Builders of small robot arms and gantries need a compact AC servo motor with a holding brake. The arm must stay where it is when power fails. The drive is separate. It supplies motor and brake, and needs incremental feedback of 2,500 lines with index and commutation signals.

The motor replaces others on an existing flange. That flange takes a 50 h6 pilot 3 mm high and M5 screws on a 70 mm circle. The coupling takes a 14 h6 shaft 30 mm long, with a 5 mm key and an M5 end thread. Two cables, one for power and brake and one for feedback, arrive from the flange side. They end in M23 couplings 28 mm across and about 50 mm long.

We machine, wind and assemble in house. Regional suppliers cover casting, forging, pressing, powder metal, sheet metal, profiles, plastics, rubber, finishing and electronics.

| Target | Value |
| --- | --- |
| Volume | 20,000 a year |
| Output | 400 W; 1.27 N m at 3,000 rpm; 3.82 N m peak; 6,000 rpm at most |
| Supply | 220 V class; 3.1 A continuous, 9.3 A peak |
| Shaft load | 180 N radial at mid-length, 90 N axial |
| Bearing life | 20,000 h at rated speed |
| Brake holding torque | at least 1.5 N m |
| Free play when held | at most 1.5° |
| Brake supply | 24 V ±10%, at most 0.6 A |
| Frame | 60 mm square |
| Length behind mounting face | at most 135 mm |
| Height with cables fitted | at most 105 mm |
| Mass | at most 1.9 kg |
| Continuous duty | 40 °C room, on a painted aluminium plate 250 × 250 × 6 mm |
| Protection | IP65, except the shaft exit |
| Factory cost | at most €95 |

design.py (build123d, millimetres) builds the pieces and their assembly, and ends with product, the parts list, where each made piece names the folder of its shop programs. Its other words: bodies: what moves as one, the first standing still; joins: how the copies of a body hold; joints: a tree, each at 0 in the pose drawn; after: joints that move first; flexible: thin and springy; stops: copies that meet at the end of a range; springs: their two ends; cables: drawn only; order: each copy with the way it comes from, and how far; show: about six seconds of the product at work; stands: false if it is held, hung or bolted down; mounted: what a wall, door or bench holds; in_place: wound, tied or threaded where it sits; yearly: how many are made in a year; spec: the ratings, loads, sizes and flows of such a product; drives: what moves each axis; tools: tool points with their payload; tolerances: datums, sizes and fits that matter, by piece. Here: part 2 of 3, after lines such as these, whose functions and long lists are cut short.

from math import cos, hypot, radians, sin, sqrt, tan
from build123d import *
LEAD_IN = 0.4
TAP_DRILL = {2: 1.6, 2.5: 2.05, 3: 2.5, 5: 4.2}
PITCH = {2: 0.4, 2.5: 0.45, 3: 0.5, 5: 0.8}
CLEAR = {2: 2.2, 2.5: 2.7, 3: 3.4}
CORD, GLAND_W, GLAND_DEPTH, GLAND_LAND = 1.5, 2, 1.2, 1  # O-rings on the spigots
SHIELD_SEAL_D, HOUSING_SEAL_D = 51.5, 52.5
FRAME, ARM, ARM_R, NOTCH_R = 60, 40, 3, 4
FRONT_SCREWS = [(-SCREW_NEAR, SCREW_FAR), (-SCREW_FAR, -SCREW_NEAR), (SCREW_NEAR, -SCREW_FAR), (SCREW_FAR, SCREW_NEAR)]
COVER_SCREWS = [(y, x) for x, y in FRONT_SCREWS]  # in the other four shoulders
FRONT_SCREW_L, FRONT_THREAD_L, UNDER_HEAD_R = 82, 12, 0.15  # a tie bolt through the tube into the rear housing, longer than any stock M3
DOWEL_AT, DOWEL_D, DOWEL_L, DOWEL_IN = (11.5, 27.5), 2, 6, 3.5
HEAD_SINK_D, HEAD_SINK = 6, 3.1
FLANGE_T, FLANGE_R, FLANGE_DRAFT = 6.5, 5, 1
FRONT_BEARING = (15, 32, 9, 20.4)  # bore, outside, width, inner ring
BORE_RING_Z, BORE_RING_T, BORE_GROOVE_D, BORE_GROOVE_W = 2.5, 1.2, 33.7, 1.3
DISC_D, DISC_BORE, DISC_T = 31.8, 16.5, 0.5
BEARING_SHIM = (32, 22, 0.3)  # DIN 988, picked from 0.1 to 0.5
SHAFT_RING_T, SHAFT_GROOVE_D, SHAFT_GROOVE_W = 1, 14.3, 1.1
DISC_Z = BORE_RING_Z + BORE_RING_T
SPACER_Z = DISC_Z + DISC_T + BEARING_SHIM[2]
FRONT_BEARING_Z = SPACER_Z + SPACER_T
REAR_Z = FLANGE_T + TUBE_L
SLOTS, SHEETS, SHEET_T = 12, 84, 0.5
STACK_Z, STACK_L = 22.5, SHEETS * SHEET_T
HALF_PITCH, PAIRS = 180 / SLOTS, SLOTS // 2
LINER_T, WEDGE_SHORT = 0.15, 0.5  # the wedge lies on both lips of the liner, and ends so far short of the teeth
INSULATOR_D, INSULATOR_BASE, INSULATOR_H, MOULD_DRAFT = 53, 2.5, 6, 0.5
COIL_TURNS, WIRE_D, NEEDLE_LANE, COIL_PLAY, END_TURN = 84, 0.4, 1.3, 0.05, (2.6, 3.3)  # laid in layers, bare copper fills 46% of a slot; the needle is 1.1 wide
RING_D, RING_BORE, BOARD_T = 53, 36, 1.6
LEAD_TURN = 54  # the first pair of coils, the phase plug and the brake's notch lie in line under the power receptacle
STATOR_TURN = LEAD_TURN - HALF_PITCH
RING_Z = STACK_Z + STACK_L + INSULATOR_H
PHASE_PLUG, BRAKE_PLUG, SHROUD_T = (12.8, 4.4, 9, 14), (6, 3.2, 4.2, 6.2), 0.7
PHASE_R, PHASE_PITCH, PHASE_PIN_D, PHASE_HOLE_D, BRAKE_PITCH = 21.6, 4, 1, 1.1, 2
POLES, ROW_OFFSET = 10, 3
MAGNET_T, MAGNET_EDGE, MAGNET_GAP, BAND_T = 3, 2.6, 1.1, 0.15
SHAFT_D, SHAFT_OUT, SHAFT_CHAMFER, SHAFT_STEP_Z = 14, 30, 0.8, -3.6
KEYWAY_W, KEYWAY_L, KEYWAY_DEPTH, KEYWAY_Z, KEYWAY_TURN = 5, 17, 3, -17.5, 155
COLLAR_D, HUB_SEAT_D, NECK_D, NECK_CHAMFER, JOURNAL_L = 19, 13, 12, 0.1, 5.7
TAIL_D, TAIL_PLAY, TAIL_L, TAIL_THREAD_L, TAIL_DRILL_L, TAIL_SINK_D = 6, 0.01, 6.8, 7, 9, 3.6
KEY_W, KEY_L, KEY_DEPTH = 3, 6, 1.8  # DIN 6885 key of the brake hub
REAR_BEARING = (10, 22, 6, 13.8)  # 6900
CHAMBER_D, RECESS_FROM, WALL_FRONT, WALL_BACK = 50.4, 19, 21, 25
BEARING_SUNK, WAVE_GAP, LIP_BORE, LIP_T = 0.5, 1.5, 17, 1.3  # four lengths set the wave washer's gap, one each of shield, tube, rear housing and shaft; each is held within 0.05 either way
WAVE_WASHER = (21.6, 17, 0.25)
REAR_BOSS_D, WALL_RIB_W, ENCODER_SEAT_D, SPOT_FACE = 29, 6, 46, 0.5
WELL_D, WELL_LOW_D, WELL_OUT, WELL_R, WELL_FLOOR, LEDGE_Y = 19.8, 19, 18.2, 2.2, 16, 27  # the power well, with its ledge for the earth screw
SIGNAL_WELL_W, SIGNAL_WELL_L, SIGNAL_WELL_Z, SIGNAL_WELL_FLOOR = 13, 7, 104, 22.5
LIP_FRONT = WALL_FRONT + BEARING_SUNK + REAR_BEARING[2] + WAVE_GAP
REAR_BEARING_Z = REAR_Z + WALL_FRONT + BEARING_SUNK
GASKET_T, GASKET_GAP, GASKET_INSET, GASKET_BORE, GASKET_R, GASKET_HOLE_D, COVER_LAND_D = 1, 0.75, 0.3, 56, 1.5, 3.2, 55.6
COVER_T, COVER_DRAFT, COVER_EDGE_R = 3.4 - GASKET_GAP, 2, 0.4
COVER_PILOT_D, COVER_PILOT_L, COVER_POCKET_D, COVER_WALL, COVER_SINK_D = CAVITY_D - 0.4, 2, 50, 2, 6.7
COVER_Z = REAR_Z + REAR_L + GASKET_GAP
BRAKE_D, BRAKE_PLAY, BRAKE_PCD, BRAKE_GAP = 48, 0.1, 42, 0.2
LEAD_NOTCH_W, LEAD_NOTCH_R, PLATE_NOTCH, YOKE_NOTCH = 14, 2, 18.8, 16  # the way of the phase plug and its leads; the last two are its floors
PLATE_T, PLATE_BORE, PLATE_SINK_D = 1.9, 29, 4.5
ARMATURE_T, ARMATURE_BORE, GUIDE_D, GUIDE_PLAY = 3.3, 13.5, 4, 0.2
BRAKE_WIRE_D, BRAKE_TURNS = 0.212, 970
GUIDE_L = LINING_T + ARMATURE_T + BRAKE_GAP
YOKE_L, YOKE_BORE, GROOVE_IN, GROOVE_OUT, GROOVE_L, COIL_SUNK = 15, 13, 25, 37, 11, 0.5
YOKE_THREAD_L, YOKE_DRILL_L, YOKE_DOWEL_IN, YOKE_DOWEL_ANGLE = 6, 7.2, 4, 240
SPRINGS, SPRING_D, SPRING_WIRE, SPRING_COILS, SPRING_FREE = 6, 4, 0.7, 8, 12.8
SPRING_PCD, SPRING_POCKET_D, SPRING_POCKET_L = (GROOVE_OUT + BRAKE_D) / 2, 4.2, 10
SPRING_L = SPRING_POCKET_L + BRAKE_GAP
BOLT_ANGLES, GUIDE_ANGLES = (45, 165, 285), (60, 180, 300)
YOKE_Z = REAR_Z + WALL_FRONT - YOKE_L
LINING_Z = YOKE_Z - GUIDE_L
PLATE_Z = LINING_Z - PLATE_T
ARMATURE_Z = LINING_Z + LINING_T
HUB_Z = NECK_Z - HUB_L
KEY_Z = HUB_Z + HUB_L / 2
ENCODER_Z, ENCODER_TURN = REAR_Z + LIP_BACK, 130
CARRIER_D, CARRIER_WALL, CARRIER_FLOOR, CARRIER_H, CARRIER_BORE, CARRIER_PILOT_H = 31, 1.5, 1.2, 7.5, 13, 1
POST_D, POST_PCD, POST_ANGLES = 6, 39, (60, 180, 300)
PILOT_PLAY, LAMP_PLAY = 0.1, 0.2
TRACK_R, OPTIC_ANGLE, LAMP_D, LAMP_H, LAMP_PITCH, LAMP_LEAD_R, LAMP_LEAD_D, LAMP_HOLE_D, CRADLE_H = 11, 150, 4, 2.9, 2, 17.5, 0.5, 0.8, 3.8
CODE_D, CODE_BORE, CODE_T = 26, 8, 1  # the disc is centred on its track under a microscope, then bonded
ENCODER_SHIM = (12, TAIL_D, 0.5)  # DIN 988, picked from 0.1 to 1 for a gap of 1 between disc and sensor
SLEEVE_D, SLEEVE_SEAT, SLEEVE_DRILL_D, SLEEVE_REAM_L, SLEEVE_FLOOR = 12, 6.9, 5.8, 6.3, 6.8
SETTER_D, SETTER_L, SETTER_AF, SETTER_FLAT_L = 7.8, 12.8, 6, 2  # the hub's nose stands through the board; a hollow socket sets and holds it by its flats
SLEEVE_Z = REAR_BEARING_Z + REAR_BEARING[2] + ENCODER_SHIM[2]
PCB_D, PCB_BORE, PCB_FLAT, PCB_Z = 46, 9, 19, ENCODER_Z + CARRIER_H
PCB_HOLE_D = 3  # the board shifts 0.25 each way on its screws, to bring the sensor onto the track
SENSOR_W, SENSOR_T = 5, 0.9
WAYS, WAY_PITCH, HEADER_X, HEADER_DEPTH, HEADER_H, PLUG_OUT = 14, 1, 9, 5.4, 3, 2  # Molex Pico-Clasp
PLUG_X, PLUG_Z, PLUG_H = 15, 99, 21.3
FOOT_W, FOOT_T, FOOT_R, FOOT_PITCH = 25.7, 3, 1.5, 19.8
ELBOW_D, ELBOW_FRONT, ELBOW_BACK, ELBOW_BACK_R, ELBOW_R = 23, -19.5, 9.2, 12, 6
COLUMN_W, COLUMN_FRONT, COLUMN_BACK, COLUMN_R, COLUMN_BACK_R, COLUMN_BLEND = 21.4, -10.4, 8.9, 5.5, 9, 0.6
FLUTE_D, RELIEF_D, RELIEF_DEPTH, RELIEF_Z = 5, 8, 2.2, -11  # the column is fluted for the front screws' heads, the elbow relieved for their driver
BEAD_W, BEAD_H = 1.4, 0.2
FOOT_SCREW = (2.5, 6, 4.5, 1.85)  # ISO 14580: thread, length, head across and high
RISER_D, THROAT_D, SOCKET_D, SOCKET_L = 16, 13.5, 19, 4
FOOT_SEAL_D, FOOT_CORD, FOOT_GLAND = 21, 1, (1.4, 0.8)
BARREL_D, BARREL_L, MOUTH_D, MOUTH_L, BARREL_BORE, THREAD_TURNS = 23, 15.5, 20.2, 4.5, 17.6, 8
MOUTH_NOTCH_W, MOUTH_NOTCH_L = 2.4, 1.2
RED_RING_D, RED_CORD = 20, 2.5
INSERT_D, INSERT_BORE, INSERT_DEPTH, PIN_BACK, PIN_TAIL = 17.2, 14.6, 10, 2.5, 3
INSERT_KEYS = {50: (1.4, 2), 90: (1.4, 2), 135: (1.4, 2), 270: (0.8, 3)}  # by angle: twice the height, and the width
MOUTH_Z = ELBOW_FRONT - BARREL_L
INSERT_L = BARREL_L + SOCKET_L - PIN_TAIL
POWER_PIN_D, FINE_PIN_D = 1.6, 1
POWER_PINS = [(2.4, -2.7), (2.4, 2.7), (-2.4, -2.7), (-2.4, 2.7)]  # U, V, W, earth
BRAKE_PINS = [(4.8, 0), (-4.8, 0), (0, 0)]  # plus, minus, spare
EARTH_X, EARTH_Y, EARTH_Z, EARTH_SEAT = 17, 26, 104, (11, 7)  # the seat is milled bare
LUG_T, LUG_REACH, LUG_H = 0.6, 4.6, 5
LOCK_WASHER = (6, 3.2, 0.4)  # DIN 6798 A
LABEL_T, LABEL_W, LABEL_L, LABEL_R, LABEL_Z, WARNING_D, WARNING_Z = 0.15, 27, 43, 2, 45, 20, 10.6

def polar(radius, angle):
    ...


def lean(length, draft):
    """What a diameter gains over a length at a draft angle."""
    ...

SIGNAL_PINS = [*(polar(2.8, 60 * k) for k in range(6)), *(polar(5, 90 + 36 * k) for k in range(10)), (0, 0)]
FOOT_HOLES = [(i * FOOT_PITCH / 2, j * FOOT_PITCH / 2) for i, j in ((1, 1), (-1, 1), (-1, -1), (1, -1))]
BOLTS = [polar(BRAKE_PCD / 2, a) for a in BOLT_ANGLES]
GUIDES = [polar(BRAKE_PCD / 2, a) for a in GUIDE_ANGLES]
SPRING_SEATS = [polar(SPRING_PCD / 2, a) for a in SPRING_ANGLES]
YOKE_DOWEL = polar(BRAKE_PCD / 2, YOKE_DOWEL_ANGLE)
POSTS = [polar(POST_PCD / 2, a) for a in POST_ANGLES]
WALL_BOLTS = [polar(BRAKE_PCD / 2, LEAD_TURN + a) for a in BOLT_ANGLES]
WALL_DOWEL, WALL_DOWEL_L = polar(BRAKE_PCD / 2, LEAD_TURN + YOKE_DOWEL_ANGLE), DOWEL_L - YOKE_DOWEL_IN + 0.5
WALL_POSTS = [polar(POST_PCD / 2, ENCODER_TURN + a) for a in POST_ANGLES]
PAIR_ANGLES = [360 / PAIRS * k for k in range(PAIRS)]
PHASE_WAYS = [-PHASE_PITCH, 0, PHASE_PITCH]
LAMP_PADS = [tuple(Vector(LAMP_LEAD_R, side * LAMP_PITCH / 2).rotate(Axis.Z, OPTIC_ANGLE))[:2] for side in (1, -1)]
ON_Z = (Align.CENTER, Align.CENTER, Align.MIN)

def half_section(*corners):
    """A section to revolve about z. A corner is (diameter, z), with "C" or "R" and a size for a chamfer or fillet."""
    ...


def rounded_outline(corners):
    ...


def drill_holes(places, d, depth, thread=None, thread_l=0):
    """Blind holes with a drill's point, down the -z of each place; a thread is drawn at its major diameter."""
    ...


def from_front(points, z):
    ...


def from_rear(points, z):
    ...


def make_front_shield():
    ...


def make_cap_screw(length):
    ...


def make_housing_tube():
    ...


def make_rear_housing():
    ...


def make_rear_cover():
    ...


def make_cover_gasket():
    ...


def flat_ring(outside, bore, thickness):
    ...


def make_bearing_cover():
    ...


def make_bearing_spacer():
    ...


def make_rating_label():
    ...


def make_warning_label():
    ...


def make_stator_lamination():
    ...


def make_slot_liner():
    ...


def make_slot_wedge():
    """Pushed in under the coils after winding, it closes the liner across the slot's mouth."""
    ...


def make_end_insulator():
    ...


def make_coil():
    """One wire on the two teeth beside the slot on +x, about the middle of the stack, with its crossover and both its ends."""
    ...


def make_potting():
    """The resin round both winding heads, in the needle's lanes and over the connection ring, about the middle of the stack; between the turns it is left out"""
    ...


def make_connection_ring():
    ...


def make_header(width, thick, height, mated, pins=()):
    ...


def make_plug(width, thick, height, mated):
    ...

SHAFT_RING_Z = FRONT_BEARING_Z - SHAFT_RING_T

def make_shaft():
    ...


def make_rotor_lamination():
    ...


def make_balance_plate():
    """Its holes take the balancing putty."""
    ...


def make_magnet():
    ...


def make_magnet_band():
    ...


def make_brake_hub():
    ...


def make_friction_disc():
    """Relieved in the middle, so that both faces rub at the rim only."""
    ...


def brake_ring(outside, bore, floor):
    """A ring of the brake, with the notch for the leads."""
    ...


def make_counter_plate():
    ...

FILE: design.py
def make_armature():
    with BuildPart() as armature:
        with BuildSketch():
            add(brake_ring(BRAKE_D, ARMATURE_BORE, PLATE_NOTCH))
            with PolarLocations(BRAKE_PCD / 2 + GUIDE_D / 2, len(GUIDES), GUIDE_ANGLES[0]):
                SlotCenterToCenter(GUIDE_D, GUIDE_D + GUIDE_PLAY, mode=Mode.SUBTRACT)
        extrude(amount=ARMATURE_T)
    return armature.part


def make_magnet_body():
    with BuildPart() as yoke:
        extrude(brake_ring(BRAKE_D, YOKE_BORE, YOKE_NOTCH), YOKE_L)
        add(flat_ring(GROOVE_OUT, GROOVE_IN, GROOVE_L), mode=Mode.SUBTRACT)
        with Locations(*SPRING_SEATS):
            Cylinder(SPRING_POCKET_D / 2, SPRING_POCKET_L, align=ON_Z, mode=Mode.SUBTRACT)
        add(drill_holes(from_front(GUIDES, 0), TAP_DRILL[2], YOKE_DRILL_L, 2, YOKE_THREAD_L), mode=Mode.SUBTRACT)
        add(drill_holes(from_rear(BOLTS, YOKE_L), TAP_DRILL[3], YOKE_DRILL_L, 3, YOKE_THREAD_L), mode=Mode.SUBTRACT)
        add(drill_holes(from_rear([YOKE_DOWEL], YOKE_L), DOWEL_D - 0.1, YOKE_DOWEL_IN + 1, DOWEL_D, YOKE_DOWEL_IN), mode=Mode.SUBTRACT)
    return yoke.part


def make_brake_coil():
    return flat_ring(GROOVE_OUT - 0.2, GROOVE_IN + 0.2, GROOVE_L - COIL_SUNK)


def make_brake_spring():
    return flat_ring(SPRING_D, SPRING_D - 2 * SPRING_WIRE, SPRING_L)


def make_brake_spacer():
    return flat_ring(GUIDE_D, CLEAR[2], GUIDE_L)


# ---------------------------------------------------------------- encoder

def make_encoder_carrier():
    rise, inside, pilot = lean(CARRIER_H, MOULD_DRAFT), CARRIER_D - 2 * CARRIER_WALL, LIP_BORE - PILOT_PLAY
    with BuildPart() as carrier:
        revolve(half_section(
            (CARRIER_BORE, -CARRIER_PILOT_H), (pilot, -CARRIER_PILOT_H, "C", LEAD_IN), (pilot, 0), (CARRIER_D + rise, 0),
            (CARRIER_D, CARRIER_H), (inside, CARRIER_H), (inside - rise, CARRIER_FLOOR, "R", CARRIER_WALL / 2), (CARRIER_BORE, CARRIER_FLOOR)), Axis.Z)
        with BuildSketch():
            with Locations(*POSTS):
                Circle(POST_D / 2)
            with PolarLocations(CARRIER_D / 2 + 1, len(POSTS), POST_ANGLES[0]):
                Rectangle(3, 2 * CARRIER_WALL)
        extrude(amount=CARRIER_H, taper=MOULD_DRAFT)
        with Locations(*from_rear(POSTS, CARRIER_H / 2)):
            Cone(CLEAR[2.5] / 2, (CLEAR[2.5] + rise) / 2, CARRIER_H, mode=Mode.SUBTRACT)
        optic = Location((*polar(TRACK_R, OPTIC_ANGLE), CARRIER_FLOOR), OPTIC_ANGLE)
        with BuildSketch(Plane(optic)):
            Rectangle(LAMP_D + 2 * CARRIER_WALL, LAMP_D + 2 * CARRIER_WALL)
        extrude(amount=CRADLE_H - CARRIER_FLOOR)
        with BuildSketch(Plane(optic)):
            Circle((LAMP_D + LAMP_PLAY) / 2)
            Rectangle(LAMP_LEAD_R - TRACK_R, LAMP_PITCH + 1, align=(Align.MIN, Align.CENTER))
        extrude(amount=CARRIER_H, taper=-MOULD_DRAFT, mode=Mode.SUBTRACT)
    return carrier.part


def make_encoder_hub():
    with BuildPart() as hub:
        revolve(half_section(
            (TAIL_D, 0, "C", LEAD_IN), (SLEEVE_D, 0), (SLEEVE_D, SLEEVE_SEAT), (SETTER_D, SLEEVE_SEAT), (SETTER_D, SETTER_L, "C", LEAD_IN),
            (CLEAR[3], SETTER_L), (CLEAR[3], SLEEVE_FLOOR), (SLEEVE_DRILL_D, SLEEVE_FLOOR), (SLEEVE_DRILL_D, SLEEVE_REAM_L), (TAIL_D, SLEEVE_REAM_L)), Axis.Z)
        with BuildSketch(Plane.XY.offset(SETTER_L)):
            Circle(SLEEVE_D / 2)
            Rectangle(SLEEVE_D, SETTER_AF, mode=Mode.SUBTRACT)
        extrude(amount=-SETTER_FLAT_L, mode=Mode.SUBTRACT)
    return hub.part


def make_code_disc():
    return flat_ring(CODE_D, CODE_BORE, CODE_T)


def make_encoder_board():
    with BuildPart() as board:
        with BuildSketch():
            Circle(PCB_D / 2)
            with Locations((PCB_FLAT, 0)):
                Rectangle(PCB_D, PCB_D, align=(Align.MIN, Align.CENTER), mode=Mode.SUBTRACT)
            for places, d in (([(0, 0)], PCB_BORE), (POSTS, PCB_HOLE_D), (LAMP_PADS, LAMP_HOLE_D)):
                with Locations(*places):
                    Circle(d / 2, mode=Mode.SUBTRACT)
        extrude(amount=BOARD_T)
    return board.part


def make_encoder_lamp():
    reach, top = LAMP_LEAD_R - TRACK_R, CARRIER_H - CARRIER_FLOOR + BOARD_T + 0.5
    with BuildPart() as lamp:
        revolve(half_section((0, 0), (LAMP_D, 0), (LAMP_D, LAMP_H, "R", 1), (0, LAMP_H)), Axis.Z)
        for y in (LAMP_PITCH / 2, -LAMP_PITCH / 2):
            with BuildLine() as lead:
                FilletPolyline((0, y, 0.8), (reach, y, 0.8), (reach, y, top), radius=1)
            with BuildSketch(Plane((0, y, 0.8), z_dir=(1, 0, 0))):
                Circle(LAMP_LEAD_D / 2)
            sweep(path=lead.wire())
    return lamp.part


def make_encoder_sensor():
    with BuildPart() as sensor:
        Box(SENSOR_W, SENSOR_W, SENSOR_T, align=(Align.CENTER, Align.CENTER, Align.MAX))
    return sensor.part


def plug_nose():
    """The keyed section that header and plug share."""
    with BuildSketch(Plane.YZ.offset(1)) as nose:
        with Locations((0, HEADER_H / 2)):
            Rectangle((WAYS + 0.4) * WAY_PITCH, HEADER_H - 1.1)
            with Locations((0, -0.4)):
                Rectangle((WAYS + 1.2) * WAY_PITCH, 0.6)
    return nose.sketch


def make_encoder_header():
    with BuildPart() as header:
        Box(HEADER_DEPTH, (WAYS + 2) * WAY_PITCH, HEADER_H, align=(Align.MIN, Align.CENTER, Align.MIN))
        extrude(plug_nose(), HEADER_DEPTH, mode=Mode.SUBTRACT)
    return header.part


def make_encoder_plug():
    with BuildPart() as plug:
        extrude(plug_nose(), HEADER_DEPTH - 1)
        with Locations((HEADER_DEPTH, 0, HEADER_H / 2)):
            Box(PLUG_OUT, (WAYS + 1.2) * WAY_PITCH, HEADER_H - 0.4, align=(Align.MIN, Align.CENTER, Align.CENTER))
    return plug.part


# ---------------------------------------------------------------- receptacles

def elbow_head():
    """The lying barrel; at the back it is rounded like the column, and each side has a bead."""
    with BuildPart() as head:
        with Locations((0, PLUG_H, ELBOW_FRONT)):
            Cylinder(ELBOW_D / 2, ELBOW_BACK_R - ELBOW_FRONT, align=ON_Z)
        with BuildSketch(Plane.XZ):
            with Locations((0, ELBOW_BACK - ELBOW_BACK_R)):
                Circle(ELBOW_BACK_R)
                Rectangle(2 * ELBOW_BACK_R, -ELBOW_FRONT, align=(Align.CENTER, Align.MAX))
        extrude(amount=-2 * PLUG_H, mode=Mode.INTERSECT)
        fillet(head.edges().filter_by(GeomType.BSPLINE), ELBOW_R)
        with BuildSketch(Plane.XY.offset(ELBOW_FRONT)):
            with Locations((0, PLUG_H)):
                RectangleRounded(ELBOW_D + 2 * BEAD_H, BEAD_W, BEAD_H)
        extrude(amount=ELBOW_BACK - ELBOW_BACK_R - ELBOW_FRONT)
        with BuildSketch(Plane.XZ):
            with Locations(*[(side * ((ELBOW_D + RELIEF_D) / 2 - RELIEF_DEPTH), RELIEF_Z) for side in (1, -1)]):
                Circle(RELIEF_D / 2)
        extrude(amount=-2 * PLUG_H, mode=Mode.SUBTRACT)
    return head.part


def elbow_stand():
    """The square foot, and the column with a straight flute over each front screw."""
    half = COLUMN_W / 2
    column = rounded_outline([(-half, COLUMN_FRONT, COLUMN_R), (half, COLUMN_FRONT, COLUMN_R), (half, COLUMN_BACK, COLUMN_BACK_R), (-half, COLUMN_BACK, COLUMN_BACK_R)])
    with BuildPart() as stand:
        with BuildSketch(Plane.XZ):
            RectangleRounded(FOOT_W, FOOT_W, FOOT_R)
        extrude(amount=-FOOT_T)
        fillet(stand.edges().group_by(Axis.Y)[-1], LEAD_IN)
        extrude(Plane.XZ * column, -PLUG_H)
        fillet(stand.faces().filter_by(Axis.Y).sort_by(Axis.Y)[1].inner_wires()[0].edges(), COLUMN_BLEND)
        for d, start, length in ((FLUTE_D, FOOT_T, PLUG_H), (CLEAR[2.5], 0, FOOT_T)):
            with BuildSketch(Plane.XZ.offset(-start)):
                with Locations(*FOOT_HOLES):
                    Circle(d / 2)
            extrude(amount=-length, mode=Mode.SUBTRACT)
    return stand.part


def make_elbow():
    with BuildPart() as elbow:
        add(elbow_stand())
        add(elbow_head())
        with BuildSketch(Plane.XZ):
            Circle(FOOT_SEAL_D / 2 + FOOT_CORD / 2 + FOOT_GLAND[0] / 2)
            Circle(FOOT_SEAL_D / 2 + FOOT_CORD / 2 - FOOT_GLAND[0] / 2, mode=Mode.SUBTRACT)
        extrude(amount=-FOOT_GLAND[1], mode=Mode.SUBTRACT)
        riser = half_section((0, 0), (RISER_D + 3, 0), (RISER_D, FOOT_T), (RISER_D, PLUG_H + THROAT_D / 2 - 1, "R", THROAT_D / 2), (0, PLUG_H + THROAT_D / 2 - 1))
        revolve(Rot(-90, 0, 0) * riser, Axis.Y, mode=Mode.SUBTRACT)
        with Locations((0, PLUG_H, ELBOW_FRONT)):
            Cylinder(SOCKET_D / 2, SOCKET_L, align=ON_Z, mode=Mode.SUBTRACT)
            Cylinder(THROAT_D / 2, -ELBOW_FRONT, align=ON_Z, mode=Mode.SUBTRACT)
    return elbow.part


def make_barrel():
    root, collar = BARREL_D - 0.25, BARREL_L - 0.5  # the thread's turns are drawn as shallow rings
    crests = [corner for k in range(THREAD_TURNS) for corner in ((root, MOUTH_L + k), (BARREL_D, MOUTH_L + k + 0.5))]
    with BuildPart() as barrel:
        revolve(half_section(
            (BARREL_BORE, 0, "C", 0.2), (MOUTH_D, 0, "R", 0.6), (MOUTH_D, MOUTH_L - 1.2), *crests, (root, MOUTH_L + THREAD_TURNS),
            (RED_RING_D, MOUTH_L + THREAD_TURNS), (RED_RING_D, collar), (BARREL_D, collar), (BARREL_D, BARREL_L), (SOCKET_D, BARREL_L),
            (SOCKET_D, BARREL_L + SOCKET_L), (INSERT_D, BARREL_L + SOCKET_L), (INSERT_D, INSERT_DEPTH), (BARREL_BORE, INSERT_DEPTH)), Axis.Z)
        Box(MOUTH_NOTCH_W, BARREL_D, MOUTH_NOTCH_L, align=(Align.CENTER, Align.MAX, Align.MIN), mode=Mode.SUBTRACT)
    return barrel.part


def insert(pins):
    with BuildPart() as body:
        revolve(half_section((0, INSERT_DEPTH), (INSERT_BORE, INSERT_DEPTH), (INSERT_BORE, 0.4, "C", 0.3), (INSERT_D, 0.4), (INSERT_D, INSERT_L), (0, INSERT_L)), Axis.Z)
        with BuildSketch(Plane.XY.offset(1)):
            for angle, size in INSERT_KEYS.items():
                with PolarLocations(INSERT_BORE / 2, 1, angle):
                    Rectangle(*size)
        extrude(amount=INSERT_DEPTH - 1)
        for places, d in pins:
            with Locations(*places):
                Hole(d / 2)
    return body.part


def make_power_insert():
    return insert([(POWER_PINS, POWER_PIN_D), (BRAKE_PINS, FINE_PIN_D)])


def make_signal_insert():
    return insert([(SIGNAL_PINS, FINE_PIN_D)])


def make_pin(d):
    with BuildPart() as pin:
        revolve(half_section((0, PIN_BACK), (d, PIN_BACK, "R", 0.4 * d), (d, INSERT_L), (d + 0.6, INSERT_L), (d + 0.6, INSERT_L + PIN_TAIL), (0, INSERT_L + PIN_TAIL)), Axis.Z)
    return pin.part


def make_earth_lug():
    with BuildPart() as lug:
        with BuildSketch():
            Circle(3)
            with Locations((0, LUG_REACH / 2)):
                Rectangle(2.4, LUG_REACH)
            Circle(1.6, mode=Mode.SUBTRACT)
        extrude(amount=LUG_T)
        with Locations((0, LUG_REACH)):
            Cylinder(1.3, LUG_H, align=ON_Z)
    return lug.part


# ---------------------------------------------------------------- standard parts

def make_foot_screw():
    """A low head with a rounded edge and a six-lobed socket."""
    d, length, head, high = FOOT_SCREW
    with BuildPart() as screw:
        revolve(half_section((0, -length), (d, -length, "C", 0.12 * d), (d, 0), (head, 0, "R", 0.1 * high), (head, high, "R", 0.55 * high), (0, high)), Axis.Z)
        with BuildSketch(Plane.XY.offset(high)):
            Circle(0.35 * d)
            with PolarLocations(0.35 * d, 6):
                Circle(0.11 * d)
        extrude(amount=-0.55 * high, mode=Mode.SUBTRACT)
    return screw.part


def make_sunk_screw(d, length):
    head, key = {2: (PLATE_SINK_D, 1.3), 3: (COVER_SINK_D, 2)}[d]
    with BuildPart() as screw:
        revolve(half_section((0, -length), (d, -length, "C", 0.1 * d), (d, (d - head) / 2), (head, 0), (0, 0)), Axis.Z)
        with BuildSketch():
            RegularPolygon(key / 2, 6, major_radius=False)
        extrude(amount=-0.44 * d, mode=Mode.SUBTRACT)
    return screw.part


def make_button_screw(d, length):
    head, high, key = {3: (5.7, 1.65, 2)}[d]
    with BuildPart() as screw:
        revolve(half_section((0, -length), (d, -length, "C", 0.12 * d), (d, 0), (head, 0), (head, high, "R", 0.85 * high), (0, high)), Axis.Z)
        with BuildSketch(Plane.XY.offset(high)):
            RegularPolygon(key / 2, 6, major_radius=False)
        extrude(amount=-0.35 * d, mode=Mode.SUBTRACT)
    return screw.part


def make_pan_screw(d, length):
    head, high = {2.5: (5, 2.1), 3: (5.6, 2.4)}[d]
    with BuildPart() as screw:
        revolve(half_section((0, -length), (d, -length, "C", 0.12 * d), (d, 0), (head, 0), (head, high, "R", 0.55 * high), (0, high)), Axis.Z)
        with BuildSketch(Plane.XY.offset(high)):
            Rectangle(d, 0.6)
            Rectangle(0.6, d)
        extrude(amount=-0.6 * high, mode=Mode.SUBTRACT)
    return screw.part


def make_dowel():
    with BuildPart() as dowel:
        Cylinder(DOWEL_D / 2, DOWEL_L, align=ON_Z)
        chamfer(dowel.edges().filter_by(GeomType.CIRCLE), 0.2)
    return dowel.part


def make_hub_key():
    with BuildPart() as key:
        with BuildSketch(Plane.YZ):
            SlotOverall(KEY_L, KEY_W, rotation=90)
        extrude(amount=KEY_W)
    return key.part


def ball_track(d, width, play=0):
    """Corners of the row of balls, where it runs in the inner ring."""
    return [(d, width / 2 - 1.5 - play), (d - 1.4, width / 2 - 1.5 - play), (d - 1.4, width / 2 + 1.5 + play), (d, width / 2 + 1.5 + play)]


def make_inner_ring(bore, outside, width, ring):
    with BuildPart() as race:
        revolve(half_section((bore, 0, "C", 0.3), (ring, 0), *ball_track(ring, width, 0.04), (ring, width), (bore, width, "C", 0.3)), Axis.Z)
    return race.part


def make_outer_ring(bore, outside, width, ring):
    """With its balls and its two seals, which lie below the faces."""
    land, gap, sunk = outside - 3.6, ring + 0.6, 0.3
    with BuildPart() as race:
        revolve(half_section(
            (gap, sunk), (land, sunk), (land, 0), (outside, 0, "C", 0.3), (outside, width, "C", 0.3), (land, width), (land, width - sunk), (gap, width - sunk),
            *ball_track(gap, width)[::-1]), Axis.Z)
    return race.part


def make_o_ring(bore, cord):
    with BuildPart() as ring:
        Torus((bore + cord) / 2, cord / 2)
    return ring.part


def make_bore_ring():
    with BuildPart() as ring:
        with BuildSketch():
            Circle(BORE_GROOVE_D / 2)
            with Locations((0.6, 0)):
                Circle(BORE_GROOVE_D / 2 - 2.6, mode=Mode.SUBTRACT)
            with Locations((13.4, 3.6), (13.4, -3.6)):
                Circle(2.3)
                Circle(1.1, mode=Mode.SUBTRACT)
            Rectangle(BORE_GROOVE_D, 3, align=(Align.MIN, Align.CENTER), mode=Mode.SUBTRACT)
        extrude(amount=BORE_RING_T)
    return ring.part


def make_shaft_ring():
    with BuildPart() as ring:
        with BuildSketch():
            with Locations((-0.4, 0)):
                Circle(SHAFT_GROOVE_D / 2 + 1.8)
            with Locations((8.6, 2.2), (8.6, -2.2)):
                Circle(1.7)
                Circle(0.85, mode=Mode.SUBTRACT)
            Circle(SHAFT_GROOVE_D / 2, mode=Mode.SUBTRACT)
            Rectangle(SHAFT_GROOVE_D, 1.2, align=(Align.MIN, Align.CENTER), mode=Mode.SUBTRACT)
        extrude(amount=SHAFT_RING_T)
    return ring.part


def make_wave_washer():
    """Three waves about z = 0. It is 2.2 high when free and presses 31 N; here it stands 0.25 higher than its gap"""
    *sizes, strip = WAVE_WASHER
    rims = [Edge.make_spline([(*polar(d / 2, a), WAVE_GAP / 2 * cos(radians(3 * a)) - strip / 2) for a in range(0, 360, 10)], periodic=True) for d in sorted(sizes)]
    with BuildPart() as washer:
        add(Solid.extrude(Face.make_surface_from_curves(*rims), (0, 0, strip)))
    return washer.part


# ---------------------------------------------------------------- places

MOTOR = Plane(origin=(0, 0, FRAME / 2), x_dir=(-1, 0, 0), z_dir=(0, 1, 0)).location
FLIP, UPRIGHT = Rot(180, 0, 0), Rot(-90, 0, 0)
GLAND_MID = GLAND_LAND + GLAND_W / 2
STACK_MID = STACK_Z + STACK_L / 2
SLOT_TURNS = [LEAD_TURN + 2 * HALF_PITCH * k for k in range(SLOTS)]
PHASE_Z, BRAKE_PLUG_Z = RING_Z + BOARD_T, YOKE_Z + GROOVE_L + BRAKE_PLUG[1] / 2


def at(z, turn=0, xy=(0, 0)):
    """A place at a depth, turned about the shaft."""
    return MOTOR * Rot(0, 0, turn) * Pos(*xy, z)


def magnet_turn(k):
    return KEYWAY_TURN + ROW_OFFSET * (0.5 - k // POLES) + 360 / POLES * k


def foot(side, x=0, y=0, z=0):
    """A place on a receptacle: side 1 is the power one, -1 the feedback one."""
    return MOTOR * Pos(side * PLUG_X + x, FRAME / 2 + y, PLUG_Z + z)


def mouth(side, xy=(0, 0), z=0):
    return foot(side, xy[0], PLUG_H + xy[1], MOUTH_Z + z)


if __name__ == "__main__":
    stator_sheet, rotor_sheet, magnet = make_stator_lamination(), make_rotor_lamination(), make_magnet()
    insulator, liner, wedge, coil, balance_plate = make_end_insulator(), make_slot_liner(), make_slot_wedge(), make_coil(), make_balance_plate()
    spring, spacer, dowel = make_brake_spring(), make_brake_spacer(), make_dowel()
    elbow, barrel, red_ring = make_elbow(), make_barrel(), make_o_ring(RED_RING_D, RED_CORD)
    power_pin, fine_pin = make_pin(POWER_PIN_D), make_pin(FINE_PIN_D)
    foot_seal = make_o_ring(FOOT_SEAL_D, FOOT_CORD)
    front_screw, brake_screw, foot_screw = make_cap_screw(FRONT_SCREW_L), make_cap_screw(8), make_foot_screw()
    cover_screw, plate_screw, board_screw = make_sunk_screw(3, 8), make_sunk_screw(2, 14), make_pan_screw(2.5, 14)
    red_z = MOUTH_L + THREAD_TURNS + 1.25
    assembly = Compound(children=[
        at(0) * make_front_shield(),  # Front shield-1
        at(FLANGE_T) * make_housing_tube(),  # Housing tube-1
        at(REAR_Z) * make_rear_housing(),  # Rear housing-1
        at(COVER_Z) * make_rear_cover(),  # Rear cover-1
        *[at(HEAD_SINK, 0, p) * FLIP * front_screw for p in FRONT_SCREWS],  # Front screw
        *[at(COVER_Z + COVER_T, 0, p) * cover_screw for p in COVER_SCREWS],  # Cover screw
        *[at(z, 0, DOWEL_AT) * dowel for z in (FLANGE_T + DOWEL_IN - DOWEL_L, REAR_Z - DOWEL_IN)],  # Dowel
        at(YOKE_Z + YOKE_L - YOKE_DOWEL_IN, 0, WALL_DOWEL) * dowel,  # Dowel-3
        at(FLANGE_T + GLAND_MID) * make_o_ring(SHIELD_SEAL_D, CORD),  # Shield seal-1
        at(COVER_Z - (GASKET_GAP + GASKET_T) / 2) * make_cover_gasket(),  # Cover gasket-1
        at(REAR_Z - GLAND_MID) * make_o_ring(HOUSING_SEAL_D, CORD),  # Housing seal-1
        at(FRONT_BEARING_Z) * make_outer_ring(*FRONT_BEARING),  # Front bearing outer ring-1
        at(FRONT_BEARING_Z) * make_inner_ring(*FRONT_BEARING),  # Front bearing inner ring-1
        at(SHAFT_RING_Z, KEYWAY_TURN) * make_shaft_ring(),  # Shaft ring-1

        at(SPACER_Z) * make_bearing_spacer(),  # Bearing spacer-1
        at(DISC_Z + DISC_T) * flat_ring(*BEARING_SHIM),  # Bearing shim-1
        at(DISC_Z) * make_bearing_cover(),  # Bearing cover-1
        at(BORE_RING_Z, KEYWAY_TURN) * make_bore_ring(),  # Bore ring-1
        at(REAR_BEARING_Z) * make_outer_ring(*REAR_BEARING),  # Rear bearing outer ring-1
        at(REAR_BEARING_Z) * make_inner_ring(*REAR_BEARING),  # Rear bearing inner ring-1
        at(REAR_Z + LIP_FRONT - WAVE_GAP / 2) * make_wave_washer(),  # Wave washer-1
        *[at(STACK_Z + k * SHEET_T, STATOR_TURN) * stator_sheet for k in range(SHEETS)],  # Stator lamination
        at(STACK_Z, STATOR_TURN) * FLIP * insulator,  # End insulator-1
        at(STACK_Z + STACK_L, STATOR_TURN) * insulator,  # End insulator-2
        *[at(STACK_Z - INSULATOR_BASE, turn) * liner for turn in SLOT_TURNS],  # Slot liner
        *[at(STACK_Z - INSULATOR_BASE, turn) * wedge for turn in SLOT_TURNS],  # Slot wedge
        *[at(STACK_MID, LEAD_TURN + a) * coil for a in PAIR_ANGLES],  # Coil
        at(STACK_MID, STATOR_TURN) * make_potting(),  # Potting-1
        at(RING_Z, LEAD_TURN) * make_connection_ring(),  # Connection ring-1
        at(PHASE_Z, LEAD_TURN, (PHASE_R, 0)) * make_header(*PHASE_PLUG, PHASE_WAYS),  # Phase header-1
        at(PHASE_Z, LEAD_TURN, (PHASE_R, 0)) * make_plug(*PHASE_PLUG),  # Phase plug-1
        at(0, KEYWAY_TURN) * make_shaft(),  # Shaft-1
        *[at(z, KEYWAY_TURN) * side * Pos(0, 0, k * SHEET_T) * rotor_sheet for z, side in ((STACK_Z, Pos()), (STACK_Z + STACK_L, FLIP)) for k in range(SHEETS // 2)],  # Rotor lamination
        *[place * balance_plate for place in (at(STACK_Z) * FLIP, at(STACK_Z + STACK_L))],  # Balance plate
        *[at(STACK_Z + k // POLES * STACK_L / 2, magnet_turn(k)) * magnet for k in range(2 * POLES)],  # Magnet
        at(STACK_Z) * make_magnet_band(),  # Magnet band-1
        at(KEY_Z, KEYWAY_TURN, (HUB_SEAT_D / 2 - KEY_DEPTH, 0)) * make_hub_key(),  # Hub key-1
        at(HUB_Z, KEYWAY_TURN) * make_brake_hub(),  # Brake hub-1
        at(LINING_Z, KEYWAY_TURN) * make_friction_disc(),  # Friction disc-1
        at(PLATE_Z, LEAD_TURN) * make_counter_plate(),  # Counter plate-1
        at(ARMATURE_Z, LEAD_TURN) * make_armature(),  # Armature-1
        at(YOKE_Z, LEAD_TURN) * make_magnet_body(),  # Magnet body-1
        at(YOKE_Z + COIL_SUNK) * make_brake_coil(),  # Brake coil-1
        at(BRAKE_PLUG_Z, LEAD_TURN, (YOKE_NOTCH, 0)) * Rot(0, 90, 0) * make_header(*BRAKE_PLUG),  # Brake header-1
        at(BRAKE_PLUG_Z, LEAD_TURN, (YOKE_NOTCH, 0)) * Rot(0, 90, 0) * make_plug(*BRAKE_PLUG),  # Brake plug-1
        *[at(YOKE_Z - BRAKE_GAP, LEAD_TURN, p) * spring for p in SPRING_SEATS],  # Brake spring
        *[at(LINING_Z, LEAD_TURN, p) * spacer for p in GUIDES],  # Brake spacer
        *[at(PLATE_Z, LEAD_TURN, p) * FLIP * plate_screw for p in GUIDES],  # Plate screw
        *[at(REAR_Z + WALL_BACK - SPOT_FACE, 0, p) * brake_screw for p in WALL_BOLTS],  # Brake screw
        at(ENCODER_Z, ENCODER_TURN) * make_encoder_carrier(),  # Encoder carrier-1
        at(ENCODER_Z + CARRIER_FLOOR, ENCODER_TURN + OPTIC_ANGLE, (TRACK_R, 0)) * make_encoder_lamp(),  # Encoder lamp-1
        at(SLEEVE_Z - ENCODER_SHIM[2]) * flat_ring(*ENCODER_SHIM),  # Encoder shim-1
        at(SLEEVE_Z) * make_encoder_hub(),  # Encoder hub-1
        at(SLEEVE_Z + SLEEVE_SEAT) * make_code_disc(),  # Code disc-1
        at(SLEEVE_Z + SETTER_L) * make_button_screw(3, 12),  # Hub screw-1
        at(PCB_Z, ENCODER_TURN) * make_encoder_board(),  # Encoder board-1
        at(PCB_Z, ENCODER_TURN + OPTIC_ANGLE, (TRACK_R, 0)) * make_encoder_sensor(),  # Encoder sensor-1
        at(PCB_Z + BOARD_T, ENCODER_TURN, (HEADER_X, 0)) * make_encoder_header(),  # Encoder header-1
        at(PCB_Z + BOARD_T, ENCODER_TURN, (HEADER_X, 0)) * make_encoder_plug(),  # Encoder plug-1
        *[at(PCB_Z + BOARD_T, 0, p) * board_screw for p in WALL_POSTS],  # Board screw
        at(EARTH_Z, 0, (EARTH_X, EARTH_Y)) * UPRIGHT * flat_ring(*LOCK_WASHER),  # Earth washer-1
        at(EARTH_Z, 0, (EARTH_X, EARTH_Y + LOCK_WASHER[2])) * UPRIGHT * Rot(0, 0, 90) * make_earth_lug(),  # Earth lug-1
        at(EARTH_Z, 0, (EARTH_X, EARTH_Y + LOCK_WASHER[2] + LUG_T)) * UPRIGHT * make_pan_screw(3, 6),  # Earth screw-1
        foot(1) * elbow,  # Power elbow-1
        mouth(1) * barrel,  # Power barrel-1
        mouth(1) * make_power_insert(),  # Power insert-1
        *[mouth(1, p) * power_pin for p in POWER_PINS],  # Power pin
        *[mouth(1, p) * fine_pin for p in BRAKE_PINS],  # Brake pin
        foot(-1) * elbow,  # Signal elbow-1
        mouth(-1) * barrel,  # Signal barrel-1
        mouth(-1) * make_signal_insert(),  # Signal insert-1
        *[mouth(-1, p) * fine_pin for p in SIGNAL_PINS],  # Signal pin
        *[mouth(side, z=red_z) * red_ring for side in (1, -1)],  # Barrel ring
        *[foot(side, y=FOOT_GLAND[1] / 2) * UPRIGHT * foot_seal for side in (1, -1)],  # Foot seal
        *[foot(side, x, FOOT_T, z) * UPRIGHT * foot_screw for side in (1, -1) for x, z in FOOT_HOLES],  # Foot screw
        at(LABEL_Z, 0, (0, FRAME / 2)) * UPRIGHT * make_rating_label(),  # Rating label-1
        at(WARNING_Z, 0, (0, FRAME / 2)) * UPRIGHT * make_warning_label(),  # Warning label-1
    ])


# ---------------------------------------------------------------- product

def copies(name, count, first=1):
    return [f"{name}-{k}" for k in range(first, first + count)]


def point(place):
    return [round(v, 3) for v in place.position]


def way(x, y, z, turn=0):
    """A direction of the motor, turned about the shaft, in the product's frame."""
    v = Vector(x, y, z).rotate(Axis.Z, turn)
    return [round(-v.X, 4), round(v.Z, 4), round(v.Y, 4)]


FRONT, REAR, UP = way(0, 0, -1), way(0, 0, 1), way(0, 1, 0)


def lead(d, colour, run, side, pin, riser_z):
    """A lead along its run, then up the elbow and forward into its pin."""
    bend = 3.5 * d + 1
    x, y = side * PLUG_X + pin[0], FRAME / 2 + PLUG_H + pin[1]
    elbow_way = [(at(riser_z, 0, (x, FRAME / 2 + PLUG_H / 2)), UP), (at(riser_z, 0, (x, y - bend)), UP), (at(riser_z - bend, 0, (x, y)), FRONT), (mouth(side, pin, INSERT_L + PIN_TAIL), FRONT)]
    return {"d": d, "finish": f"{colour} plastic", "through": [["frame", point(place), heading] for place, heading in run + elbow_way]}


def phase_lead(colour, across, pin):
    """From the phase plug along the brake's notch, and up the front of the power well."""
    start, bend, well_z = Vector(PHASE_R, across).rotate(Axis.Z, LEAD_TURN), 4.5, PLUG_Z - 5
    out = (Vector(PLUG_X - 2 - 0.7 * across, FRAME / 2) - start).normalized()
    run = [(at(z, 0, (start.X, start.Y)), REAR) for z in (PHASE_Z + PHASE_PLUG[3], well_z - bend)]
    return lead(1.4, colour, [*run, (at(well_z, 0, tuple(start + out * bend)[:2]), way(*out))], 1, pin, PLUG_Z - 2.5 + pin[1])


def brake_lead(colour, across, pin):
    """From the brake's plug straight up the power well."""
    start = at(BRAKE_PLUG_Z, LEAD_TURN, (YOKE_NOTCH + BRAKE_PLUG[3], across))
    run = [(start, way(1, 0, 0, LEAD_TURN)), (at(BRAKE_PLUG_Z, 0, (PLUG_X - 2 * across, LEDGE_Y)), UP)]
    return lead(1, colour, run, 1, pin, BRAKE_PLUG_Z)


def signal_lead(colour, k, pin):
    """From the encoder's plug over the board's flat edge, forward, and up the signal well in two rows."""
    across, z, bend = (k - (WAYS - 1) / 2) * WAY_PITCH, PCB_Z + BOARD_T + HEADER_H / 2, 3
    out, reach, well_z = way(1, 0, 0, ENCODER_TURN), PCB_FLAT + 0.3 + bend, SIGNAL_WELL_Z + k % 2 - 0.5
    start, well = Vector(reach, across).rotate(Axis.Z, ENCODER_TURN), Vector(2.5 - PLUG_X - 0.35 * across, LEDGE_Y)
    (x, y, _), rise = start, (well - start).normalized()
    run = [(at(z, ENCODER_TURN, (HEADER_X + HEADER_DEPTH + PLUG_OUT, across)), out), (at(z, ENCODER_TURN, (reach - bend, across)), out),
           (at(z - bend, 0, (x, y)), FRONT), (at(well_z + bend, 0, (x, y)), FRONT), (at(well_z, 0, tuple(start + rise * bend)[:2]), way(*rise)),
           (at(well_z, 0, (well.X, well.Y)), UP)]
    return lead(0.7, colour, run, -1, pin, PLUG_Z + 1 + pin[1] / 2)


def put(names, side, travel):
    return {"put": [names] if isinstance(names, str) else names, "from": side, "travel": travel}


def foot_screws(first):
    """The rear two come straight down. The front two are set in from the side, under the barrel, and driven through its reliefs."""
    names, lift = copies("Foot screw", 4, first), FOOT_SCREW[1] + 0.5
    return [put(names[:2], UP, 45), *[{"put": [name], "path": [way(0, lift, 0), way(x / 2, 0, 0), way(0, 30, 0)]} for name, (x, _) in zip(names[2:], FOOT_HOLES[2:])]]


def stack(sheets, side):
    return [{"put": sheets[:1]}, *[put(sheet, side, 5) for sheet in sheets[1:]]]


STATOR_SHEETS, ROTOR_SHEETS = copies("Stator lamination", SHEETS), copies("Rotor lamination", SHEETS)
FRONT_PACK, REAR_PACK = ROTOR_SHEETS[:SHEETS // 2], ROTOR_SHEETS[SHEETS // 2:]
COILS, LINERS, WEDGES, MAGNETS = copies("Coil", PAIRS), copies("Slot liner", SLOTS), copies("Slot wedge", SLOTS), copies("Magnet", 2 * POLES)
POWER_RECEPTACLE = ["Power elbow-1", "Power barrel-1", "Power insert-1", *copies("Power pin", len(POWER_PINS)), *copies("Brake pin", len(BRAKE_PINS))]
SIGNAL_RECEPTACLE = ["Signal elbow-1", "Signal barrel-1", "Signal insert-1", *copies("Signal pin", len(SIGNAL_PINS))]
POWER_UNIT, SIGNAL_UNIT = "angled power receptacle M23 with crimped leads, 7 pins, 250 V 10 A", "angled signal receptacle M23 with crimped leads, 17 pins, 60 V 3 A"
BOARD_PLUG = "keyed, latching board connector Molex Pico-Clasp, 14 ways, 1 A, 105 C"
PHASE_UNIT, BRAKE_UNIT = "keyed board connector, 3 ways, 300 V 15 A, 125 C", "keyed wire connector, 2 ways, 50 V 2 A, 125 C"
SIGNAL_COLOURS = ["red", "black", "blue", "grey", "green", "white", "yellow", "orange", "brown", "grey", "purple", "white", "pink", "orange"]

# Output. Two pairs of coils lie in parallel in each phase. With the magnets at 110 C (1.18 T) and the iron's saturation counted, 3.1 A give 1.46 N m and 9.3 A give 4.12, before iron loss and drag.
# Heat. The continuous rating holds on a painted aluminium plate of 250 x 250 x 6 in a room at 40 C; the encoder's plug, rated to 105 C, sets the limit.
# The rotor's inertia is about 0.49 kg cm2.
# Brake. Six springs of 8.5 N/mm, 2.6 mm short of free, press 133 N; two faces at 16.5 mm with a friction of 0.4 hold 1.75 N m, and the rated torque down to 0.29.
# Screws go in with threadlocker, except the earth screw, whose lock washer lies under the lug on bare metal.
product = {
    "name": "AC servo motor with brake, 60 mm frame",
    "yearly": 20000,
    "pieces": {
        "Front shield": {"folder": "front_shield", "material": "aluminium A380", "finish": "aluminium"},
        "Housing tube": {"folder": "housing_tube", "material": "aluminium 6063-T6", "finish": "black paint"},
        "Rear housing": {"folder": "rear_housing", "material": "aluminium A380", "finish": "black paint"},
        "Rear cover": {"folder": "rear_cover", "material": "aluminium A380", "finish": "black paint"},
        "Cover gasket": {"folder": "cover_gasket", "material": "rubber NBR", "finish": "black rubber"},
        "Front screw": {"folder": "front_screw", "material": "bolt steel 23MnB4", "finish": "blackened steel"},
        "Bearing cover": {"folder": "bearing_cover", "material": "stainless steel 304", "finish": "stainless steel"},
        "Bearing spacer": {"folder": "bearing_spacer", "material": "steel DC01", "finish": "zinc steel"},
        "Stator lamination": {"folder": "stator_lamination", "material": "electrical steel M400-50A", "finish": "steel"},
        "End insulator": {"folder": "end_insulator", "material": "PBT-GF30 V0", "finish": "black plastic"},
        "Connection ring": {"folder": "connection_ring", "material": "FR4", "finish": "green plastic"},
        "Shaft": {"folder": "shaft", "material": "steel C45", "finish": "steel"},
        "Rotor lamination": {"folder": "rotor_lamination", "material": "electrical steel M400-50A", "finish": "steel"},
        "Balance plate": {"folder": "balance_plate", "material": "sintered bronze", "finish": "bronze"},
        "Brake hub": {"folder": "brake_hub", "material": "sintered steel", "finish": "steel"},
        "Friction disc": {"folder": "friction_disc", "material": "bakelite", "finish": "#5a4632 plastic"},
        "Counter plate": {"folder": "counter_plate", "material": "steel DC01", "finish": "steel"},
        "Armature": {"folder": "armature", "material": "steel DC01", "finish": "steel"},
        "Magnet body": {"folder": "magnet_body", "material": "sintered steel", "finish": "steel"},  # soft magnetic iron powder
        "Brake spring": {"folder": "brake_spring", "material": "spring steel", "finish": "steel"},
        "Encoder carrier": {"folder": "encoder_carrier", "material": "PBT-GF30", "finish": "black plastic"},
        "Encoder hub": {"folder": "encoder_hub", "material": "aluminium 6061-T6", "finish": "aluminium"},
        "Encoder board": {"folder": "encoder_board", "material": "FR4", "finish": "green plastic"},
        "Rating label": {"folder": "rating_label", "material": "PET", "finish": "white plastic"},
        "Warning label": {"folder": "warning_label", "material": "PET", "finish": "#f4502c plastic"},
        "Coil": {"bought": f"enamelled copper winding wire {WIRE_D} mm, IEC 60317 grade 1 (0.439 at most over the enamel), class F, 2 x {COIL_TURNS} turns", "material": "copper", "finish": "copper", "grams": 21.1},
        "Slot liner": {"bought": f"creased slot cell of aramid-faced polyester film {LINER_T} mm, class F, cut to length", "material": "PET", "finish": "white plastic", "grams": 0.2},
        "Slot wedge": {"bought": f"creased slot closure of aramid-faced polyester film {LINER_T} mm, class F, cut to length", "material": "PET", "finish": "white plastic", "grams": 0.05},
        "Potting": {"bought": "epoxy potting resin, class F", "material": "resin", "finish": "#3a2a1c plastic", "grams": 12},
        "Phase header": {"bought": PHASE_UNIT, "material": "plastic", "finish": "#e8e0c8 plastic", "grams": 0.5},
        "Phase plug": {"bought": PHASE_UNIT, "material": "plastic", "finish": "white plastic", "grams": 0.9},
        "Magnet": {"bought": "crowned NdFeB magnet segment N45SH, 3 x 21", "material": "steel", "finish": "nickel", "grams": 3.9},
        "Magnet band": {"bought": f"resin-glass banding tape {BAND_T} mm", "material": "glass fibre", "finish": "#d9d2b0 plastic", "grams": 1.3},
        "Brake coil": {"bought": f"self-bonding copper winding wire {BRAKE_WIRE_D} mm, {BRAKE_TURNS} turns, taped, as a coil of 24 V 12.5 W", "material": "copper", "finish": "copper", "grams": 29.7},
        "Brake header": {"bought": BRAKE_UNIT, "material": "plastic", "finish": "#e8e0c8 plastic", "grams": 0.1},
        "Brake plug": {"bought": BRAKE_UNIT, "material": "plastic", "finish": "white plastic", "grams": 0.1},
        "Brake spacer": {"bought": "ground steel spacer sleeve 4 x 2.2 x 7, in length classes of 0.02", "material": "steel", "finish": "steel", "grams": 0.5},
        "Bearing shim": {"bought": "shim ring DIN 988 22 x 32 x 0.3", "material": "steel", "finish": "steel", "grams": 1},
        "Encoder shim": {"bought": "shim ring DIN 988 6 x 12 x 0.5", "material": "steel", "finish": "steel", "grams": 0.3},
        "Hub key": {"bought": "parallel key DIN 6885 A 3 x 3 x 6", "material": "steel", "finish": "steel", "grams": 0.4},
        "Code disc": {"bought": "glass code disc 26 mm, 2500 lines, index and ten-pole tracks", "material": "glass", "finish": "clear", "grams": 1.2},
        "Encoder lamp": {"bought": "collimated infrared LED 850 nm 20 mA, 125 C, formed leads", "material": "plastic", "finish": "clear", "grams": 0.1},
        "Encoder sensor": {"bought": "six-channel opto encoder chip iC-PT2625, QFN32, 5 V", "material": "plastic", "finish": "black plastic", "grams": 0.1},
        "Encoder header": {"bought": BOARD_PLUG, "material": "plastic", "finish": "#e8e0c8 plastic", "grams": 0.3},
        "Encoder plug": {"bought": BOARD_PLUG, "material": "plastic", "finish": "white plastic", "grams": 0.2},
        "Power elbow": {"bought": POWER_UNIT, "material": "zinc", "finish": "black paint", "grams": 54},
        "Power barrel": {"bought": POWER_UNIT, "material": "brass", "finish": "nickel", "grams": 17},
        "Power insert": {"bought": POWER_UNIT, "material": "plastic", "finish": "#2a9fd8 plastic", "grams": 2.8},
        "Power pin": {"bought": POWER_UNIT, "material": "brass", "finish": "nickel", "grams": 0.35},
        "Brake pin": {"bought": POWER_UNIT, "material": "brass", "finish": "nickel", "grams": 0.15},
        "Signal elbow": {"bought": SIGNAL_UNIT, "material": "zinc", "finish": "black paint", "grams": 54},
        "Signal barrel": {"bought": SIGNAL_UNIT, "material": "brass", "finish": "nickel", "grams": 17},
        "Signal insert": {"bought": SIGNAL_UNIT, "material": "plastic", "finish": "#2a9fd8 plastic", "grams": 2.8},
        "Signal pin": {"bought": SIGNAL_UNIT, "material": "brass", "finish": "nickel", "grams": 0.15},
        "Earth lug": {"bought": "angled crimp ring terminal M3, 0.5 mm2", "material": "copper", "finish": "tin", "grams": 0.4},
        "Earth washer": {"bought": "serrated lock washer DIN 6798 A 3.2", "material": "spring steel", "finish": "zinc steel", "grams": 0.05},
        "Barrel ring": {"bought": f"ORING {RED_RING_D}x{RED_CORD}", "material": "silicone", "finish": "#e0301e rubber"},
        "Foot seal": {"bought": f"ORING {FOOT_SEAL_D}x{FOOT_CORD}", "material": "rubber NBR"},
        "Shield seal": {"bought": f"ORING {SHIELD_SEAL_D}x{CORD}", "material": "rubber NBR"},
        "Housing seal": {"bought": f"ORING {HOUSING_SEAL_D}x{CORD}", "material": "rubber NBR"},
        "Front bearing outer ring": {"bought": "BEARING 6002"},  # both bearings are the sealed kind, 2RS, with balls and seals drawn as part of the outer ring
        "Front bearing inner ring": {"bought": "BEARING 6002"},
        "Rear bearing outer ring": {"bought": "BEARING 6900"},
        "Rear bearing inner ring": {"bought": "BEARING 6900"},
        "Bore ring": {"bought": "retaining ring (circlip) DIN 472 32 x 1.2", "material": "spring steel", "finish": "blackened steel", "grams": 2.3, "flexible": True},
        "Shaft ring": {"bought": "retaining ring (circlip) DIN 471 15 x 1", "material": "spring steel", "finish": "blackened steel", "grams": 0.7, "flexible": True},
        "Wave washer": {"bought": "wave spring washer 17 x 21.6 x 0.25, free height 2.2", "material": "spring steel", "finish": "blackened steel", "grams": 0.3, "flexible": True},
        "Dowel": {"bought": f"ISO2338 {DOWEL_D}x{DOWEL_L}"},
        "Cover screw": {"bought": "ISO10642 M3x8", "finish": "blackened steel"},
        "Foot screw": {"bought": "hexalobular cheese head screw ISO 14580 M2.5x6, 8.8", "material": "steel", "finish": "blackened steel", "grams": 0.4,
                       "threads": [{"male": True, "d": FOOT_SCREW[0], "pitch": PITCH[FOOT_SCREW[0]], "from": [0, 0, 0], "to": [0, 0, -FOOT_SCREW[1]]}]},
        "Brake screw": {"bought": "ISO4762 M3x8"},
        "Plate screw": {"bought": "ISO10642 M2x14"},
        "Board screw": {"bought": "ISO7045 M2.5x14"},
        "Earth screw": {"bought": "ISO7045 M3x6"},
        "Hub screw": {"bought": "ISO7380 M3x12"},
    },
    "bodies": {
        "frame": ["Housing tube-1", "Front shield-1", "Rear housing-1"],
        "rotor": ["Shaft-1", *ROTOR_SHEETS, *MAGNETS, "Magnet band-1", *copies("Balance plate", 2), "Front bearing inner ring-1", "Rear bearing inner ring-1",
                  "Shaft ring-1", "Hub key-1", "Brake hub-1", "Friction disc-1", "Encoder shim-1", "Encoder hub-1", "Code disc-1", "Hub screw-1"],  # the friction disc also floats along its hub
        "armature": ["Armature-1"],
    },
    "joins": [
        *[[a, b, "glue"] for pack in (STATOR_SHEETS, FRONT_PACK, REAR_PACK) for a, b in zip(pack, pack[1:])],  # bonding varnish
        *[[sheet, "Housing tube-1", "press"] for sheet in STATOR_SHEETS],  # the bonded stack is shrunk in as one, with retaining compound
        *[[piece, "Potting-1", "glue"] for piece in [*COILS, *LINERS, *WEDGES, *copies("End insulator", 2), "Connection ring-1"]],
        *[[piece, "Connection ring-1", "solder"] for piece in [*COILS, "Phase header-1"]],
        *[[piece, "Shaft-1", "press"] for piece in [*copies("Balance plate", 2), "Front bearing inner ring-1"]],
        *[[piece, "Shaft-1", "glue"] for piece in [*ROTOR_SHEETS, "Brake hub-1"]],  # retaining compound; tabs and key take the torque
        ["Front bearing outer ring-1", "Front shield-1", "glue"],  # retaining compound
        *[[name, (FRONT_PACK, REAR_PACK)[k // POLES][SHEETS // 4], "magnet"] for k, name in enumerate(MAGNETS)],  # each clings and is glued to forty-two sheets
        *[[name, f"Balance plate-{1 + k // POLES}", "glue"] for k, name in enumerate(MAGNETS)],
        *[["Magnet band-1", name, "tie"] for name in MAGNETS],  # wound on wet and cured
        *[[dowel, "Housing tube-1", "press"] for dowel in copies("Dowel", 2)],
        ["Dowel-3", "Magnet body-1", "press"],
        *[[piece, "Magnet body-1", "glue"] for piece in ("Brake coil-1", "Brake header-1")],
        ["Brake coil-1", "Brake header-1", "solder"],
        ["Code disc-1", "Encoder hub-1", "glue"],
        ["Encoder lamp-1", "Encoder carrier-1", "glue"],
        *[[piece, "Encoder board-1", "solder"] for piece in ("Encoder lamp-1", "Encoder sensor-1", "Encoder header-1")],
        ["Rating label-1", "Housing tube-1", "glue"],
        ["Warning label-1", "Housing tube-1", "glue"],  # it laps onto the flange's edge too
    ],
    "joints": [
        {"name": "shaft", "type": "hinge", "on": "frame", "moves": "rotor", "at": point(at(FRONT_BEARING_Z)), "axis": REAR, "after": {"brake": BRAKE_GAP}},
        {"name": "brake", "type": "slide", "on": "frame", "moves": "armature", "at": point(at(ARMATURE_Z)), "axis": REAR, "range": [0, BRAKE_GAP]},
    ],
    "stops": [
        {"joint": "brake", "at": 0, "between": ["Armature-1", "Friction disc-1"]},
        {"joint": "brake", "at": BRAKE_GAP, "between": ["Armature-1", "Magnet body-1"]},
    ],
    "springs": [
        {"copy": name, "from": ["armature", point(at(YOKE_Z - BRAKE_GAP, LEAD_TURN, p))], "to": ["frame", point(at(YOKE_Z + SPRING_POCKET_L, LEAD_TURN, p))]}
        for name, p in zip(copies("Brake spring", SPRINGS), SPRING_SEATS)],
    # All six pairs of coils and twenty magnets drive the shaft, at a rated 3000 rpm and 6000 at most; one of each is named
    "drives": [{"joint": "shaft", "by": ["Coil-1", "Magnet-1"], "rated": 1.27, "peak": 3.82, "speed": 18000, "brake": True}],
    "tools": [{"on": "Shaft-1", "at": point(at(-SHAFT_OUT / 2)), "payload_kg": 18}],
    # Rails, all from the separate drive, which fuses them and limits the current, and whose stop circuit cuts the phases and the brake rail:
    #   U, V, W   220 V class, 3.1 A, 9.3 A peak: thick power pins, three leads, keyed plug, connection ring, two pairs of coils a phase, star point
    #   earth     fourth thick pin, green lead, ring lug on its own screw in the rear housing
    #   brake     24 V, 0.52 A from the drive's brake output: two thin power pins, two leads, keyed plug, brake coil; without current the brake holds
    #   encoder   5 V, 0.2 A: signal pins, fourteen leads (5 V, 0 V and the pairs A, B, Z, U, V, W), keyed plug, board, sensor and lamp
    # The receptacles come with their leads crimped in and their plugs on, and each plug passes its well end first.
    # Leads are drawn one by one, without their sleeves, ties and the spare length that folds into the elbows
    "cables": [
        *[phase_lead(colour, across, pin) for colour, across, pin in zip(("red", "yellow", "blue"), PHASE_WAYS, POWER_PINS)],
        lead(1.4, "green", [(at(EARTH_Z, 0, (EARTH_X - LUG_REACH, EARTH_Y + LOCK_WASHER[2] + LUG_H)), UP)], 1, POWER_PINS[3], PLUG_Z + 2),
        brake_lead("brown", -BRAKE_PITCH / 2, BRAKE_PINS[0]),
        brake_lead("white", BRAKE_PITCH / 2, BRAKE_PINS[1]),
        *[signal_lead(colour, k, pin) for k, (colour, pin) in enumerate(zip(SIGNAL_COLOURS, sorted(SIGNAL_PINS[:WAYS], reverse=True)))],
    ],
    "order": [
        {"put": ["Housing tube-1"]},
        put("Dowel-1", FRONT, 10),
        put("Dowel-2", REAR, 10),
        {"group": "stator", "steps": [
            *stack(STATOR_SHEETS, REAR),  # on a mandrel that keys into the index notches, and baked
            put(LINERS, REAR, 55),
            put("End insulator-1", FRONT, 10),
            put("End insulator-2", REAR, 10),
            {"put": COILS, "in_place": "wound"},
            put(WEDGES, REAR, 55),
            {"group": "ring", "steps": [
                {"put": ["Connection ring-1"]},
                put(["Phase header-1", "Phase plug-1"], REAR, 10)]},  # the plug is pushed on just before the rear end closes
            put("@ring", REAR, 10),  # the coils' ends are soldered and tested
            {"put": ["Potting-1"], "in_place": "poured"}]},  # from the front, in a mould with a mandrel in the bore
        put("@stator", REAR, 70),  # into the heated tube; a fixture clocks the index notches to the dowel
        {"group": "rotor", "steps": [
            {"put": ["Shaft-1"]},
            put("Balance plate-1", REAR, 95),
            {"group": "front pack", "steps": stack(FRONT_PACK, REAR)},  # on a keyed mandrel, and baked
            put("@front pack", REAR, 95),
            {"group": "rear pack", "steps": stack(REAR_PACK, FRONT)},
            put("@rear pack", REAR, 75),
            *[put(name, way(1, 0, 0, magnet_turn(k)), 15) for k, name in enumerate(MAGNETS)],
            put("Balance plate-2", REAR, 55),
            {"put": ["Magnet band-1"], "in_place": "wound"},
            put("Hub key-1", way(1, 0, 0, KEYWAY_TURN), 10),
            put("Brake hub-1", REAR, 45),
            {"group": "front end", "steps": [
                {"put": ["Front shield-1"]},
                put("Shield seal-1", REAR, 15),
                put(["Front bearing inner ring-1", "Front bearing outer ring-1"], FRONT, 25)]},
            put("@front end", FRONT, 55),
            *[put(piece, FRONT, 45) for piece in ("Shaft ring-1", "Bearing spacer-1", "Bearing shim-1", "Bearing cover-1", "Bore ring-1")]]},
        put("@rotor", FRONT, 120),  # on a guide, since the magnets pull sideways
